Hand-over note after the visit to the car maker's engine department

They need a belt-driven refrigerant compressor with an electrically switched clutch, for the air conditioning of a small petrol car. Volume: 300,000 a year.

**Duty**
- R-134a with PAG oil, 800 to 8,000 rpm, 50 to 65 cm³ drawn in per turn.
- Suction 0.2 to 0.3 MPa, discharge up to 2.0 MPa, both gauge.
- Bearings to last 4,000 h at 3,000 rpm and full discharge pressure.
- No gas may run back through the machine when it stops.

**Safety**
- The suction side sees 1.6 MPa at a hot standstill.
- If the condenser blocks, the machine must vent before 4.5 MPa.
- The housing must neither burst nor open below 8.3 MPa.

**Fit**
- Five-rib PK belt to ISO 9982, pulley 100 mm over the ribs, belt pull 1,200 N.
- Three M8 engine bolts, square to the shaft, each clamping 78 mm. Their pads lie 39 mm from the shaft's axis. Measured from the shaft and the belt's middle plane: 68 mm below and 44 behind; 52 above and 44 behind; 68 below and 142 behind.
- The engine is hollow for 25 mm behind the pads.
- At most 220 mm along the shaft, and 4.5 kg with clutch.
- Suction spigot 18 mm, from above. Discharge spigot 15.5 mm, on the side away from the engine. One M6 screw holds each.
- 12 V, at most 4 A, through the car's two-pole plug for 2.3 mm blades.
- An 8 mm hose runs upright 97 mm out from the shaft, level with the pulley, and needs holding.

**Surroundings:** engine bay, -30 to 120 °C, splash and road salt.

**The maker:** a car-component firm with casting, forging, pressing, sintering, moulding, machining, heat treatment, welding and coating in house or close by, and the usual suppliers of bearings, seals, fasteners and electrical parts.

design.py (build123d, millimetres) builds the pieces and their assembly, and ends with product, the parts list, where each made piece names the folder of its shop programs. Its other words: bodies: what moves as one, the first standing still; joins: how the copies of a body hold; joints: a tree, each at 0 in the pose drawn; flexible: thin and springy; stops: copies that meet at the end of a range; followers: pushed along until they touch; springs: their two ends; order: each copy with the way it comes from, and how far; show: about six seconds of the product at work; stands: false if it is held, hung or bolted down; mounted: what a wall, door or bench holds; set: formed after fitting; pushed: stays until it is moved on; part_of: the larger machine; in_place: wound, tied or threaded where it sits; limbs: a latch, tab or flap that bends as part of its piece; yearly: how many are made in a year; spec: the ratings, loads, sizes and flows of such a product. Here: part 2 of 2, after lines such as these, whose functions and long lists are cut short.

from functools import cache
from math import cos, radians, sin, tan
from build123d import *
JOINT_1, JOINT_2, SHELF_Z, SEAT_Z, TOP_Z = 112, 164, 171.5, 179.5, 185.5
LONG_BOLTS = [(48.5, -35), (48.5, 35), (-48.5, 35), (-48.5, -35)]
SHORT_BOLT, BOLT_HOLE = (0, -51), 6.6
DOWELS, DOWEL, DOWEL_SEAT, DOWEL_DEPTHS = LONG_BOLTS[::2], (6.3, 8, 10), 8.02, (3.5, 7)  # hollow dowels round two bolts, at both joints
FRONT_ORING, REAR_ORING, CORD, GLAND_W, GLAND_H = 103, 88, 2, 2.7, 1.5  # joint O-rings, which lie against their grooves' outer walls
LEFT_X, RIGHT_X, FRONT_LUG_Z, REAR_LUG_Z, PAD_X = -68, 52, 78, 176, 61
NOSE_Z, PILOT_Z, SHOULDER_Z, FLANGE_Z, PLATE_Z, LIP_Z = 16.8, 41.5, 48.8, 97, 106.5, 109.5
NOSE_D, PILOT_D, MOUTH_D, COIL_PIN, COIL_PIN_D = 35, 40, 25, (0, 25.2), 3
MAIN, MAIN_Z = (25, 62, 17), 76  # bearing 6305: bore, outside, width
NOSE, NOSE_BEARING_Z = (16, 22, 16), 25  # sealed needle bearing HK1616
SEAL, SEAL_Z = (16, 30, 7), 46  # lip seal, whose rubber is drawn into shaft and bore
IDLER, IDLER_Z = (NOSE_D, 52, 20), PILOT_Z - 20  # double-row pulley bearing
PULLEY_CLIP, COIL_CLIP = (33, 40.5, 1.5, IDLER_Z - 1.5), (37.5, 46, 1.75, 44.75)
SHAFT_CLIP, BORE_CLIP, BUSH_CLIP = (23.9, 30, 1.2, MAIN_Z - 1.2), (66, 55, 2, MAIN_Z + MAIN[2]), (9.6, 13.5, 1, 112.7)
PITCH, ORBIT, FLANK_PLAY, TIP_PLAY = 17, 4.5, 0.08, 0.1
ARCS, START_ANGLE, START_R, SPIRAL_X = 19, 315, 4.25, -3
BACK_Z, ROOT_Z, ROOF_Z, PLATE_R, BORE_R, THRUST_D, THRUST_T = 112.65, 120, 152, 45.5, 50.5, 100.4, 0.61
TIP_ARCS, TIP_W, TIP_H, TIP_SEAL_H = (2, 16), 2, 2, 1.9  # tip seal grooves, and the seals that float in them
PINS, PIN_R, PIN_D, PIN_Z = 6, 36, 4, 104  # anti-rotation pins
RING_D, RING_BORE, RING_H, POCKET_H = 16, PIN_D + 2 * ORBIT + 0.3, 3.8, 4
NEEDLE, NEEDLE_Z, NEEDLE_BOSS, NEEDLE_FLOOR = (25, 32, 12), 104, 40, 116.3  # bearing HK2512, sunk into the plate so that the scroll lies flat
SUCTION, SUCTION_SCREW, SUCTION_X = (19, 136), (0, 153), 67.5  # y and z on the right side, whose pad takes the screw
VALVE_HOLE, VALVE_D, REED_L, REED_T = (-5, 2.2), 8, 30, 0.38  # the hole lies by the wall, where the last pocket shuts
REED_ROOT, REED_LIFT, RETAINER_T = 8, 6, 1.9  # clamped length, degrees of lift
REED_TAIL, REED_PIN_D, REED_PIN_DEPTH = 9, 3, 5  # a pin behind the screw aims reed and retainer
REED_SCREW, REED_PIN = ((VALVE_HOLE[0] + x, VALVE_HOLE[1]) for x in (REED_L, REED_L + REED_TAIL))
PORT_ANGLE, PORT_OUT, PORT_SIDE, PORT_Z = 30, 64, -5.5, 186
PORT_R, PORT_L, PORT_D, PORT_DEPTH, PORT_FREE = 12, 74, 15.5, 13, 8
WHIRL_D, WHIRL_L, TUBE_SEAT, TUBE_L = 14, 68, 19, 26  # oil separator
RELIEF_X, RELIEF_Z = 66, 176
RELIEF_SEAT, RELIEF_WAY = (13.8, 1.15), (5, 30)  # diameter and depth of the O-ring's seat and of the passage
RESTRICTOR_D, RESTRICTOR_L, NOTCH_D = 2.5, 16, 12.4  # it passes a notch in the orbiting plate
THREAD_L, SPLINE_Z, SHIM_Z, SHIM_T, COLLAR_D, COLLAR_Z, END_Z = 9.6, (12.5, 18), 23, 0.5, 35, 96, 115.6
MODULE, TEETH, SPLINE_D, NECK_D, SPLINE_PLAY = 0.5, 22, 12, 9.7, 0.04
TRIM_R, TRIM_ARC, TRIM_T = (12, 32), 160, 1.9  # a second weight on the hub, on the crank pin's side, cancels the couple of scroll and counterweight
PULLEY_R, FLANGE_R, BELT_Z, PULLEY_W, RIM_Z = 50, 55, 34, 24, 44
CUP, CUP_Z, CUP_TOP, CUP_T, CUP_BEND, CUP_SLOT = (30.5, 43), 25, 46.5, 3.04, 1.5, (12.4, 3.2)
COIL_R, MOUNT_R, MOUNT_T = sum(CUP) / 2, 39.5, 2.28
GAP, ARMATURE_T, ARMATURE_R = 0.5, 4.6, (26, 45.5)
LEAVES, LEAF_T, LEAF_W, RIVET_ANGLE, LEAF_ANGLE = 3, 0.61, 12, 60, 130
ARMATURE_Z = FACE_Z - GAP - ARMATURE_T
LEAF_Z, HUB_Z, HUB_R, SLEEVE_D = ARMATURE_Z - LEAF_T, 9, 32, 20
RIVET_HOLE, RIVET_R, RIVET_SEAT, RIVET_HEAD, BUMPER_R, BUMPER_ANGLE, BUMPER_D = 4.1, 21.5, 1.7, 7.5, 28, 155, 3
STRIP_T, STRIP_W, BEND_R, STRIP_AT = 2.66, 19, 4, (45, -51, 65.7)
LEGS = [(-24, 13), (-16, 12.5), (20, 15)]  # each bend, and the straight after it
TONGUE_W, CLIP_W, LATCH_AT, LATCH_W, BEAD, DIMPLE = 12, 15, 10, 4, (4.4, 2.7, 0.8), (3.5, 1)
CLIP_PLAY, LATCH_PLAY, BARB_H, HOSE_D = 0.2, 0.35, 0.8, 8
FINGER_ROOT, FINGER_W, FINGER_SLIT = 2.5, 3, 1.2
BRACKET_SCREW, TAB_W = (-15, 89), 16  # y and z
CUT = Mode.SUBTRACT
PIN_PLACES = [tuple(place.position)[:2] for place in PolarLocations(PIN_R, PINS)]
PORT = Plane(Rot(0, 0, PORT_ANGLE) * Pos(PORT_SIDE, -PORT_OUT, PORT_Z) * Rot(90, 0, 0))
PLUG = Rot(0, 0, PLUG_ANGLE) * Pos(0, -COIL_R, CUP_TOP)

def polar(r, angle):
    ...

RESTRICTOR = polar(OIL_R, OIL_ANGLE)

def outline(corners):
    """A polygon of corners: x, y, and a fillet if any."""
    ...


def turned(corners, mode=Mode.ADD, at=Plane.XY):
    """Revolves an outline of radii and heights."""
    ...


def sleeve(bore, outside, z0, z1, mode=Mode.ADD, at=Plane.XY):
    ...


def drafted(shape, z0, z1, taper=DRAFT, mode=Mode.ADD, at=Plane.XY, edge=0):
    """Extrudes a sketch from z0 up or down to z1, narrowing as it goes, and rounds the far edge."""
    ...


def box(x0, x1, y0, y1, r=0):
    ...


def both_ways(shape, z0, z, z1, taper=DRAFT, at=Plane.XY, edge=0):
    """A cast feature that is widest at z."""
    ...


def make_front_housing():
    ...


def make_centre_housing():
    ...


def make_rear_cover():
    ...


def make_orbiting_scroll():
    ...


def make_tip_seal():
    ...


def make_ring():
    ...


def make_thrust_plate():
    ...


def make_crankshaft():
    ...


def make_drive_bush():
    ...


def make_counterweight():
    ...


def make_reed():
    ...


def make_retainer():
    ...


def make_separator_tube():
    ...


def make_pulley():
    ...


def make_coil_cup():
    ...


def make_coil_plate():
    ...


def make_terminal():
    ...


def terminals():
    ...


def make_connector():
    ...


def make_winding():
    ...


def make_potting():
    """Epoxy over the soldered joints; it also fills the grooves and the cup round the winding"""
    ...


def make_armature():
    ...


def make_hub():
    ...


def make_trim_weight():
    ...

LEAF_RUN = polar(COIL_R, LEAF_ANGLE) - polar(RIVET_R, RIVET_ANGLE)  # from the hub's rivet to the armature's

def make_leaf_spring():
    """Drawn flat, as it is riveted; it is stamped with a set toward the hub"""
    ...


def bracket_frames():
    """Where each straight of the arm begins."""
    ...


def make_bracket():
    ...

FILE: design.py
CLIP_END, BARB_X = LEGS[2][1] + LATCH_PLAY, LATCH_AT + LATCH_W / 2 - LATCH_PLAY

def make_hose_clip():
    """A closed sleeve for the bracket's tongue with a barbed finger in its floor, and behind it two jaws for an 8 mm hose"""
    with BuildPart() as part:
        top, end, w, finger = STRIP_T + CLIP_PLAY, CLIP_END, TONGUE_W / 2 + CLIP_PLAY, FINGER_W / 2
        low = top - HOSE_D
        side = outline([(0.5, -1.7), (end + 0.8, -1.7), (end + 0.8, low - 1.6, 4), (23.8, low - 1.6, 3),
                        (25.8, low + 0.9), (24.8, low + 1.7), (23.1, low, 2), (end + 2.4, low, 3), (end + 2.4, top, 3), (28.5, top), (29, top + 2.6), (27.4, top + 2.6),
                        (27, top + 1.6), (19.8, top + 1.6), (19.4, top + 2.6), (16.8, top + 2.6), (16.4, top + 1.6), (10, top + 2.2, 20),
                        (4, top + 2.2), (3.6, top + 1.4), (0.5, top + 1.4)])
        both_ways(side, -CLIP_W / 2, 0, CLIP_W / 2, 0.5, Plane.XZ)
        drafted(box(0.5, 4, top + 1, top + 2.2), -0.6, 0.6, 0, at=Plane.XZ)  # rib across the step at its mouth
        drafted(box(-w, w, -CLIP_PLAY, top), 0, end, 0.5, CUT, Plane.YZ)
        drafted(box(FINGER_ROOT, end, -finger - FINGER_SLIT, finger + FINGER_SLIT) - box(0, BARB_X, -finger, finger), 0, -2, 0, CUT)
        drafted(outline([(BARB_X - 3.2, -0.5), (BARB_X, -0.5), (BARB_X, BARB_H), (BARB_X - 0.5, BARB_H), (BARB_X - 3.2, -CLIP_PLAY)]), -finger, finger, 0, at=Plane.XZ)
    return part.part


def make_ring_part(bore, outside, width):
    """Bought rings: bearing rings, seal, shim, dowels and restrictor"""
    with BuildPart() as part:
        sleeve(bore, outside, 0, width)
    return part.part


def make_circlip(clip):
    with BuildPart() as part:
        sleeve(*sorted(clip[:2]), 0, clip[2])
        drafted(outline([(0, 0), (40, -5), (40, 5)]), 0, clip[2], 0, CUT)
    return part.part


def make_oring(bore, cord=CORD):
    with BuildPart() as part:
        Torus((bore + cord) / 2, cord / 2)
    return part.part


def make_head(flats, high, flange=0):
    with BuildPart() as part:
        with BuildSketch():
            RegularPolygon(flats / 2, 6, major_radius=False)
        extrude(amount=high)
        turned([(0, 0), (flats, 0), (flats, high - flats / 3), (flats / 2 - 0.2, high), (0, high)], Mode.INTERSECT)
        if flange:
            turned([(0, 0), (flange / 2, 0), (flange / 2, 1), (flats / 2 - 0.2, 1.8), (0, 1.8)])
    return part.part


def make_bolt(d, length, *head):
    with BuildPart() as part:
        add(make_head(*head))
        sleeve(0, d, -length, 0)
    return part.part


def make_nut():
    with BuildPart() as part:
        add(make_head(13, 8, 17.9))
        Hole(4)
    return part.part


def make_rivet(grip):
    with BuildPart() as part:
        turned([(0, 2.4), (2.4, 2.4, 2), (3.5, 0), (2, 0), (2, -grip), (3.5, -grip), (2.4, -grip - 2.4, 2), (0, -grip - 2.4)])
    return part.part


def make_bumper():
    """The leaves' set squashes its head by 0.05, so that the armature rests at the full gap."""
    with BuildPart() as part:
        sleeve(0, BUMPER_D, HUB_Z - LEAF_Z, 0)
        sleeve(0, 6, 0, LEAF_T + 0.05)
    return part.part


if __name__ == "__main__":
    thirds = [Rot(0, 0, 360 * k / LEAVES) for k in range(LEAVES)]
    pins = [Pos(at) for at in PIN_PLACES]
    orbit, strip = Pos(ORBIT, 0), Pos(*STRIP_AT) * Rot(0, 0, -90)
    rivet_at = Pos(polar(RIVET_R, RIVET_ANGLE))
    leaf_at = rivet_at * Pos(0, 0, LEAF_Z) * Rot(0, 0, Vector(1, 0).get_angle(LEAF_RUN))
    ring, seal, leaf, terminal, bumper = make_ring(), make_tip_seal(), make_leaf_spring(), make_terminal(), make_bumper()
    pin, dowel, bolt = make_ring_part(0, PIN_D, 12), make_ring_part(*DOWEL), make_bolt(6, 80, 8, 5.8, 12)
    weight_rivet, plate_rivet = make_rivet(ARMATURE_Z - HUB_Z + TRIM_T), make_rivet(RIVET_SEAT + LEAF_T)
    assembly = Compound(children=[
        Location() * make_front_housing(),  # Front housing-1
        Location() * make_centre_housing(),  # Centre housing-1
        Location() * make_rear_cover(),  # Rear cover-1
        *[Pos(x, y, SEAT_Z) * bolt for x, y in LONG_BOLTS],  # Housing bolt
        Pos(*SHORT_BOLT, SEAT_Z) * make_bolt(6, 30, 8, 5.8, 12),  # Cover bolt-1
        *[Pos(x, y, z - DOWEL_DEPTHS[0]) * dowel for z in (JOINT_1, JOINT_2) for x, y in DOWELS],  # Hollow dowel
        Pos(0, 0, JOINT_1 - GLAND_H / 2) * make_oring(FRONT_ORING),  # Front O-ring-1
        Pos(0, 0, JOINT_2 + GLAND_H / 2) * make_oring(REAR_ORING),  # Rear O-ring-1
        Pos(0, 0, NOSE_BEARING_Z) * make_ring_part(NOSE[0] + 0.03, *NOSE[1:]),  # Nose bearing-1
        Pos(0, 0, SEAL_Z) * make_ring_part(SEAL[0] - 0.4, SEAL[1] + 0.25, SEAL[2]),  # Lip seal-1
        Pos(0, 0, MAIN_Z) * make_ring_part(38.8, *MAIN[1:]),  # Main bearing outer-1
        Pos(0, 0, MAIN_Z) * make_ring_part(MAIN[0], 38.2, MAIN[2]),  # Main bearing inner-1
        Pos(0, 0, SHAFT_CLIP[3]) * make_circlip(SHAFT_CLIP),  # Shaft circlip-1
        Pos(0, 0, BORE_CLIP[3]) * make_circlip(BORE_CLIP),  # Bore circlip-1
        Location() * make_crankshaft(),  # Crankshaft-1
        orbit * make_drive_bush(),  # Drive bush-1
        orbit * make_counterweight(),  # Counterweight-1
        orbit * Pos(0, 0, BUSH_CLIP[3]) * make_circlip(BUSH_CLIP),  # Bush clip-1
        *[place * Pos(0, 0, PIN_Z) * pin for place in pins],  # Anti-rotation pin
        Pos(0, 0, JOINT_1) * make_thrust_plate(),  # Thrust plate-1
        orbit * make_orbiting_scroll(),  # Orbiting scroll-1
        orbit * Pos(0, 0, NEEDLE_Z) * make_ring_part(NEEDLE[0] + 0.03, *NEEDLE[1:]),  # Needle bearing-1

        *[orbit * place * Pos(0, 0, BACK_Z + POCKET_H - RING_H) * ring for place in pins],  # Anti-rotation ring
        Pos(SPIRAL_X, 0, ROOT_Z + TIP_PLAY / 2) * seal,  # Tip seal-1
        orbit * Pos(SPIRAL_X, 0, ROOF_Z - TIP_PLAY / 2 - TIP_SEAL_H) * Rot(0, 0, 180) * seal,  # Tip seal-2
        Pos(*REED_SCREW, JOINT_2) * make_reed(),  # Reed-1
        Pos(*REED_SCREW, JOINT_2 + REED_T) * Rot(0, 0, 180) * make_retainer(),  # Retainer-1
        Pos(*REED_SCREW, JOINT_2 + REED_T + RETAINER_T) * make_bolt(4, 8, 7, 2.8),  # Reed screw-1
        Pos(*REED_PIN, JOINT_2 - REED_PIN_DEPTH) * make_ring_part(0, REED_PIN_D, 8),  # Reed pin-1
        Pos(RESTRICTOR + (0, 0, JOINT_1)) * make_ring_part(0.4, RESTRICTOR_D, RESTRICTOR_L),  # Oil restrictor-1
        PORT.location * Pos(0, 0, 5 - TUBE_SEAT) * make_separator_tube(),  # Separator tube-1
        Pos(RELIEF_X, 0, RELIEF_Z) * Rot(0, 90, 0) * make_bolt(10, 12, 13, 6, 16),  # Relief valve-1
        Pos(RELIEF_X - RELIEF_SEAT[1] / 2, 0, RELIEF_Z) * Rot(0, 90, 0) * make_oring(10, 1.5),  # Valve O-ring-1
        Pos(*COIL_PIN, SHOULDER_Z - 3) * make_ring_part(0, COIL_PIN_D, 6),  # Coil pin-1
        Location() * make_coil_cup(),  # Coil cup-1
        Pos(0, 0, CUP_TOP) * make_coil_plate(),  # Coil plate-1
        Location() * make_winding(),  # Winding-1
        PLUG * make_connector(),  # Connector-1
        *[PLUG * place * terminal for place in terminals()],  # Terminal
        PLUG * make_potting(),  # Potting-1
        Pos(0, 0, COIL_CLIP[3]) * make_circlip(COIL_CLIP),  # Coil circlip-1
        Location() * make_pulley(),  # Pulley-1
        Pos(0, 0, IDLER_Z) * make_ring_part(41.6, *IDLER[1:]),  # Pulley bearing outer-1
        Pos(0, 0, IDLER_Z) * make_ring_part(IDLER[0], 41, IDLER[2]),  # Pulley bearing inner-1
        Pos(0, 0, PULLEY_CLIP[3]) * make_circlip(PULLEY_CLIP),  # Pulley circlip-1
        Pos(0, 0, SHIM_Z) * make_ring_part(SPLINE_D + 0.1, 18, SHIM_T),  # Shim-1
        Location() * make_hub(),  # Hub-1
        Pos(0, 0, ARMATURE_Z) * make_armature(),  # Armature-1
        *[turn * leaf_at * leaf for turn in thirds],  # Leaf spring
        Pos(0, 0, HUB_Z - TRIM_T) * make_trim_weight(),  # Trim weight-1
        thirds[1] * rivet_at * Pos(0, 0, ARMATURE_Z) * make_rivet(ARMATURE_Z - HUB_Z),  # Hub rivet-1
        *[turn * rivet_at * Pos(0, 0, ARMATURE_Z) * weight_rivet for turn in thirds[::2]],  # Weight rivet
        *[turn * Pos(polar(COIL_R, LEAF_ANGLE)) * Pos(0, 0, ARMATURE_Z + RIVET_SEAT) * plate_rivet for turn in thirds],  # Armature rivet
        *[turn * Pos(polar(BUMPER_R, BUMPER_ANGLE)) * Pos(0, 0, LEAF_Z) * bumper for turn in thirds],  # Bumper
        Pos(0, 0, HUB_Z) * Rot(180, 0, 0) * make_nut(),  # Shaft nut-1
        strip * make_bracket(),  # Bracket-1
        Pos(PAD_X + STRIP_T, *BRACKET_SCREW) * Rot(0, 90, 0) * make_bolt(6, 12, 8, 5.8, 12),  # Bracket screw-1
        strip * bracket_frames()[2] * make_hose_clip(),  # Hose clip-1
    ])

CAST, POURED, SHEET, SPRING, SOFT = "aluminium A380", "aluminium A356", "steel DC01", "spring steel", "mild steel S235"
E_COAT = "black paint"  # cathodic epoxy dip on the clutch; its friction faces, bearing seat and spline stay bare
MADE = {
    "Front housing": (CAST, "cast aluminium"),
    "Centre housing": (POURED, "cast aluminium"), "Rear cover": (POURED, "cast aluminium"),
    "Orbiting scroll": ("aluminium 6061-T6", "aluminium"),
    "Tip seal": ("PPS-GF40", "black plastic"),
    "Thrust plate": (SPRING, "dark grey paint"),
    "Anti-rotation ring": ("bearing steel 100Cr6", "steel"),
    "Crankshaft": ("case-hardening steel 16MnCr5", "steel"), "Drive bush": ("bearing steel 100Cr6", "steel"), "Counterweight": ("sintered steel", "steel"),
    "Reed": (SPRING, "steel"), "Retainer": (SHEET, "steel"), "Separator tube": ("aluminium 6061-T6", "aluminium"),
    "Pulley": (SOFT, E_COAT), "Coil cup": (SHEET, "zinc steel"), "Coil plate": (SHEET, "zinc steel"),
    "Connector": ("PA6-GF30", "#77736c plastic"), "Terminal": ("brass C260", "brass"),
    "Armature": (SOFT, E_COAT), "Hub": (SOFT, E_COAT), "Leaf spring": (SPRING, E_COAT), "Trim weight": (SHEET, "zinc steel"),
    "Bracket": ("structural steel S355", "yellow zinc steel"), "Hose clip": ("PA6", "#e8e4d4 plastic"),
}


def fastener(name, d, pitch, z0, z1, male=True):
    return {"bought": name, "material": "steel", "finish": "zinc steel", "threads": [{"male": male, "d": d, "pitch": pitch, "from": [0, 0, z0], "to": [0, 0, z1]}]}


def flange_bolt(length, lock=""):
    return fastener(f"small-head flange bolt M6x{length} 10.9, 8 across flats{lock}", 6, 1, min(18 - length, 0), -length)


def copies(name, count):
    return [f"{name}-{k + 1}" for k in range(count)]


def bearing(name):
    return [f"{name} bearing inner-1", f"{name} bearing outer-1"]


def put(names, way=None, travel=0):
    return {"put": [names] if isinstance(names, str) else names, **({"from": way, "travel": travel} if way else {})}


def group(name, steps, way, travel):
    return [{"group": name, "steps": steps}, put("@" + name, way, travel)]


UP, DOWN, RIGHT = [0, 0, 1], [0, 0, -1], [1, 0, 0]
RINGS, FIXED_PINS, LEAF_COPIES = copies("Anti-rotation ring", PINS), copies("Anti-rotation pin", PINS), copies("Leaf spring", LEAVES)
HUB_RIVETS, HOLLOW_DOWELS = ["Hub rivet-1", *copies("Weight rivet", 2)], copies("Hollow dowel", 4)
TONGUE = Plane(Pos(*STRIP_AT) * Rot(0, 0, -90) * bracket_frames()[2])


product = {
    "name": "Belt-driven scroll compressor for car air conditioning",
    "yearly": 300000,
    "pieces": {
        **{name: {"folder": name.lower().replace(" ", "_").replace("-", "_"), "material": material, "finish": finish, "set": name == "Pulley"}
           for name, (material, finish) in MADE.items()},
        "Housing bolt": flange_bolt(80), "Cover bolt": flange_bolt(30), "Bracket screw": flange_bolt(12, ", with locking patch"),
        "Reed screw": fastener("hexagon screw ISO 4017 M4x8 8.8, with locking patch", 4, 0.7, 0, -8),
        "Shaft nut": fastener("serrated flange lock nut DIN 6923 M8", 8, 1.25, 0, 8, male=False),
        "Hollow dowel": {"bought": "hollow dowel 8 x 6.3 x 10", "material": "steel"},
        "Anti-rotation pin": {"bought": "hardened dowel pin ISO 8734 4x12", "material": "hardened steel"}, "Coil pin": {"bought": "ISO2338 3x6"},
        "Reed pin": {"bought": "ISO2338 3x8"},
        "Front O-ring": {"bought": f"ORING {FRONT_ORING}x{CORD}", "material": "rubber NBR"},
        "Rear O-ring": {"bought": f"ORING {REAR_ORING}x{CORD}", "material": "rubber NBR"},
        "Valve O-ring": {"bought": "ORING 10x1.5", "material": "rubber NBR"},
        "Lip seal": {"bought": "refrigerant shaft lip seal 16 x 30 x 7, HNBR and PTFE", "material": "rubber NBR", "finish": "black rubber"},
        "Nose bearing": {"bought": "sealed and greased drawn-cup needle bearing HK1616-2RS", "material": "steel", "grams": 16},
        **{f"Main bearing {r}": {"bought": "deep-groove ball bearing 6305 C4, 25 x 62 x 17", "material": "steel", "grams": g} for r, g in (("inner", 75), ("outer", 155))},
        **{f"Pulley bearing {r}": {"bought": "sealed double-row ball bearing 35 x 52 x 20", "material": "steel", "grams": g} for r, g in (("inner", 45), ("outer", 80))},
        "Needle bearing": {"bought": "drawn-cup needle bearing HK2512", "material": "steel", "grams": 21},
        **{name: {"bought": f"circlip {size}", "material": SPRING, "finish": "blackened steel", "flexible": True} for name, size in (
            ("Shaft circlip", "DIN 471 25x1.2"), ("Bore circlip", "DIN 472 63x2"), ("Coil circlip", "DIN 471 40x1.75"), ("Pulley circlip", "DIN 471 35x1.5"),
            ("Bush clip", "DIN 471 10x1"))},
        "Shim": {"bought": "shim DIN 988 12x18x0.5", "material": "steel"},
        "Hub rivet": {"bought": f"RIVET 4x{ARMATURE_Z - HUB_Z:.2f}"}, "Armature rivet": {"bought": f"RIVET 4x{RIVET_SEAT + LEAF_T:.2f}"},
        "Weight rivet": {"bought": f"RIVET 4x{ARMATURE_Z - HUB_Z + TRIM_T:.2f}"},
        "Bumper": {"bought": "push-in rubber bumper, head 6 x 0.65", "material": "rubber EPDM", "finish": "black rubber"},
        "Oil restrictor": {"bought": "press-in orifice tube 2.5 x 16, 0.4 mm, with screen", "material": "brass", "finish": "brass"},
        "Relief valve": {"bought": "refrigerant relief valve M10x1, opens at 38 bar", "material": "aluminium", "finish": "aluminium",
                         "threads": [{"male": True, "d": 10, "pitch": 1, "from": [0, 0, 0], "to": [0, 0, -12]}]},
        "Winding": {"bought": "clutch winding 12 V 37 W, 3.9 ohm, class H, 240 turns", "material": "copper", "finish": "black plastic", "grams": 139},
        "Potting": {"bought": "epoxy potting resin", "material": "epoxy", "finish": "black plastic"},
    },
    "bodies": {
        "frame": [],
        "pulley": ["Pulley-1", "Pulley bearing outer-1"],
        "shaft": ["Crankshaft-1", "Main bearing inner-1", "Shaft circlip-1", "Drive bush-1", "Counterweight-1", "Bush clip-1", "Shim-1",
                  "Hub-1", "Shaft nut-1", *LEAF_COPIES, "Trim weight-1", *HUB_RIVETS, *copies("Bumper", LEAVES)],
        "armature": ["Armature-1", *copies("Armature rivet", LEAVES)],
        "scroll": ["Orbiting scroll-1", "Needle bearing-1", "Tip seal-2", *RINGS],
    },
    "joins": [
        *[[name, "Front housing-1", "press"] for name in (*FIXED_PINS, "Coil pin-1", "Lip seal-1", "Main bearing outer-1", "Nose bearing-1", "Pulley bearing inner-1")],
        *[[f"{name} circlip-1", "Front housing-1", "snap"] for name in ("Bore", "Coil", "Pulley")],
        ["Main bearing inner-1", "Crankshaft-1", "press"], ["Shaft circlip-1", "Crankshaft-1", "snap"], ["Bush clip-1", "Crankshaft-1", "snap"],
        *[[name, "Orbiting scroll-1", "press"] for name in (*RINGS, "Needle bearing-1")],
        ["Counterweight-1", "Drive bush-1", "press"], ["Separator tube-1", "Rear cover-1", "press"],
        *[[name, "Centre housing-1", "press"] for name in ("Oil restrictor-1", "Reed pin-1")],
        ["Pulley bearing outer-1", "Pulley-1", "press"], ["Pulley-1", "Pulley bearing outer-1", "stake"], ["Coil plate-1", "Coil cup-1", "weld"],
        *[["Connector-1", name, "overmould"] for name in copies("Terminal", 2)],
        *[[name, "Winding-1", "solder"] for name in copies("Terminal", 2)], ["Winding-1", "Coil cup-1", "glue"], ["Connector-1", "Coil cup-1", "glue"],
        ["Potting-1", "Connector-1", "glue"],
        ["Hose clip-1", "Bracket-1", "snap"],
    ],
    "joints": [
        {"name": "belt", "type": "hinge", "on": "frame", "moves": "pulley", "at": [0, 0, BELT_Z], "axis": UP},
        {"name": "crank", "type": "hinge", "on": "frame", "moves": "shaft", "at": [0, 0, MAIN_Z + MAIN[2] / 2], "axis": UP},
        {"name": "clutch", "type": "slide", "on": "shaft", "moves": "armature", "at": [0, 0, ARMATURE_Z], "axis": UP, "range": [0, GAP]},
        {"name": "orbit", "type": "hinge", "on": "shaft", "moves": "scroll", "at": [ORBIT, 0, NEEDLE_Z + NEEDLE[2] / 2], "axis": UP},
    ],
    # The rings run round their pins and turn the orbit joint back by as much as the crank turns, so that the scroll only circles
    "followers": [{"joint": "orbit", "between": [ring, pin], "pushed": True} for ring, pin in zip(RINGS, FIXED_PINS)],
    "stops": [{"joint": "clutch", "at": GAP, "between": ["Armature-1", "Pulley-1"]}, {"joint": "clutch", "at": 0, "between": ["Armature-1", "Bumper-1"]}],
    "springs": [{"copy": name, "from": ["shaft", [*tuple(polar(RIVET_R, RIVET_ANGLE + 360 * k / LEAVES))[:2], LEAF_Z + LEAF_T / 2]],
                 "to": ["armature", [*tuple(polar(COIL_R, LEAF_ANGLE + 360 * k / LEAVES))[:2], LEAF_Z + LEAF_T / 2]]} for k, name in enumerate(LEAF_COPIES)],
    "limbs": [{"name": "reed", "of": "Reed-1", "box": [[-REED_L - 7, -7, -0.1], [-REED_ROOT, 7, REED_T + 0.1]], "at": [REED_SCREW[0] - REED_ROOT, REED_SCREW[1], JOINT_2 + REED_T / 2],
               "axis": [0, 1, 0], "range": [0, REED_LIFT]}],
    "order": [
        put("Front housing-1"), put([*FIXED_PINS, *HOLLOW_DOWELS[:2]], UP, 15), put("Coil pin-1", DOWN, 40),
        put("Nose bearing-1", UP, 100), put("Lip seal-1", UP, 80),
        *group("shaft", [put("Crankshaft-1"), put(bearing("Main"), DOWN, 100), put("Shaft circlip-1", DOWN, 80)], UP, 120),
        put("Bore circlip-1", UP, 40), put("Thrust plate-1", UP, 10), *group("bush", [put("Drive bush-1"), put("Counterweight-1", DOWN, 25)], UP, 30),
        put("Bush clip-1", UP, 10),
        *group("scroll", [put("Orbiting scroll-1"), put("Needle bearing-1", DOWN, 20), put(RINGS, DOWN, 25), put("Tip seal-2", UP, 5)], UP, 30),
        put("Front O-ring-1", UP, 50),
        *group("centre", [put("Centre housing-1"), put("Tip seal-1", DOWN, 15), put("Oil restrictor-1", DOWN, 20), put(["Reed pin-1", *HOLLOW_DOWELS[2:]], UP, 10),
                          put("Reed-1", UP, 5), put("Retainer-1", UP, 5), put("Reed screw-1", UP, 15)], UP, 50),
        *group("cover", [put("Rear cover-1"), put("Separator tube-1", list(PORT.z_dir), 45), put("Valve O-ring-1", RIGHT, 5),
                         put("Relief valve-1", RIGHT, 15), put("Rear O-ring-1", DOWN, 5)], UP, 15),
        put([*copies("Housing bolt", 4), "Cover bolt-1"], UP, 100),
        *group("coil", [put("Coil cup-1"), put("Coil plate-1", UP, 5), put("Winding-1", DOWN, 35),
                        *group("plug", [put(copies("Terminal", 2)), put("Connector-1", UP, 20)], UP, 15),  # the connector is moulded round its blades
                        {"put": ["Potting-1"], "in_place": "poured"}], DOWN, 45),
        put("Coil circlip-1", DOWN, 30),
        *group("pulley", [put("Pulley-1"), put(bearing("Pulley"), UP, 30)], DOWN, 50), put("Pulley circlip-1", DOWN, 25), put("Shim-1", DOWN, 25),
        *group("armature", [put("Hub-1"), put(copies("Bumper", LEAVES), UP, 15), put(LEAF_COPIES, UP, 15), put("Trim weight-1", DOWN, 5),
                            put(HUB_RIVETS, UP, 20), put("Armature-1", UP, 15), put(copies("Armature rivet", LEAVES), UP, 20)], DOWN, 25),
        put("Shaft nut-1", DOWN, 12),
        put("Bracket-1", RIGHT, 45), put("Bracket screw-1", RIGHT, 20), put("Hose clip-1", list(TONGUE.x_dir), 20),
    ],
    "show": [{"move": {"belt": 360}, "seconds": 1.5, "steady": True}, {"move": {"belt": 432, "clutch": GAP}, "seconds": 0.3, "steady": True},
             {"move": {"belt": 1152, "crank": 720, "reed": REED_LIFT}, "seconds": 3, "steady": True},
             {"move": {"belt": 1440, "clutch": 0, "reed": 0}, "seconds": 1.2, "steady": True}],
    "spec": {"volts": 12, "watts": 37, "grams": 4500, "size": [None, None, PORT_Z + PORT_R],
             # The relief valve's setting, a hot standstill, the cold clutch's slip against 6 to 9 N m of work, the belt's pull and a hand
             "loads": [{"in": "Rear cover-1", "bar": 38}, {"in": "Centre housing-1", "bar": 16},
                       {"joint": "crank", "newton_metres": 33}, {"on": "Pulley-1", "newtons": 1200, "way": [-1, 0, 0], "at": [PULLEY_R, 0, BELT_Z]},
                       {"on": "Bracket-1", "newtons": 50, "way": DOWN, "at": list(TONGUE.from_local_coords((LEGS[2][1], 0)))}],
             "flows": [{"of": "refrigerant", "bar": 3, "in": [SUCTION_X - 2, *SUCTION], "out": [*tuple(polar(BORE_R - 3, 90))[:2], SUCTION[1]], "bore": 12},
                       {"of": "refrigerant", "bar": 20, "in": [*VALVE_HOLE, ROOF_Z + 2], "out": list(PORT.from_local_coords((0, 0, -8))),
                        "open": {"reed": REED_LIFT}, "shut": {"reed": 0}, "bore": 5}]},
    "stands": False,
    "mounted": ["Front housing-1", "Rear cover-1"],
    "part_of": "car air conditioning",
}
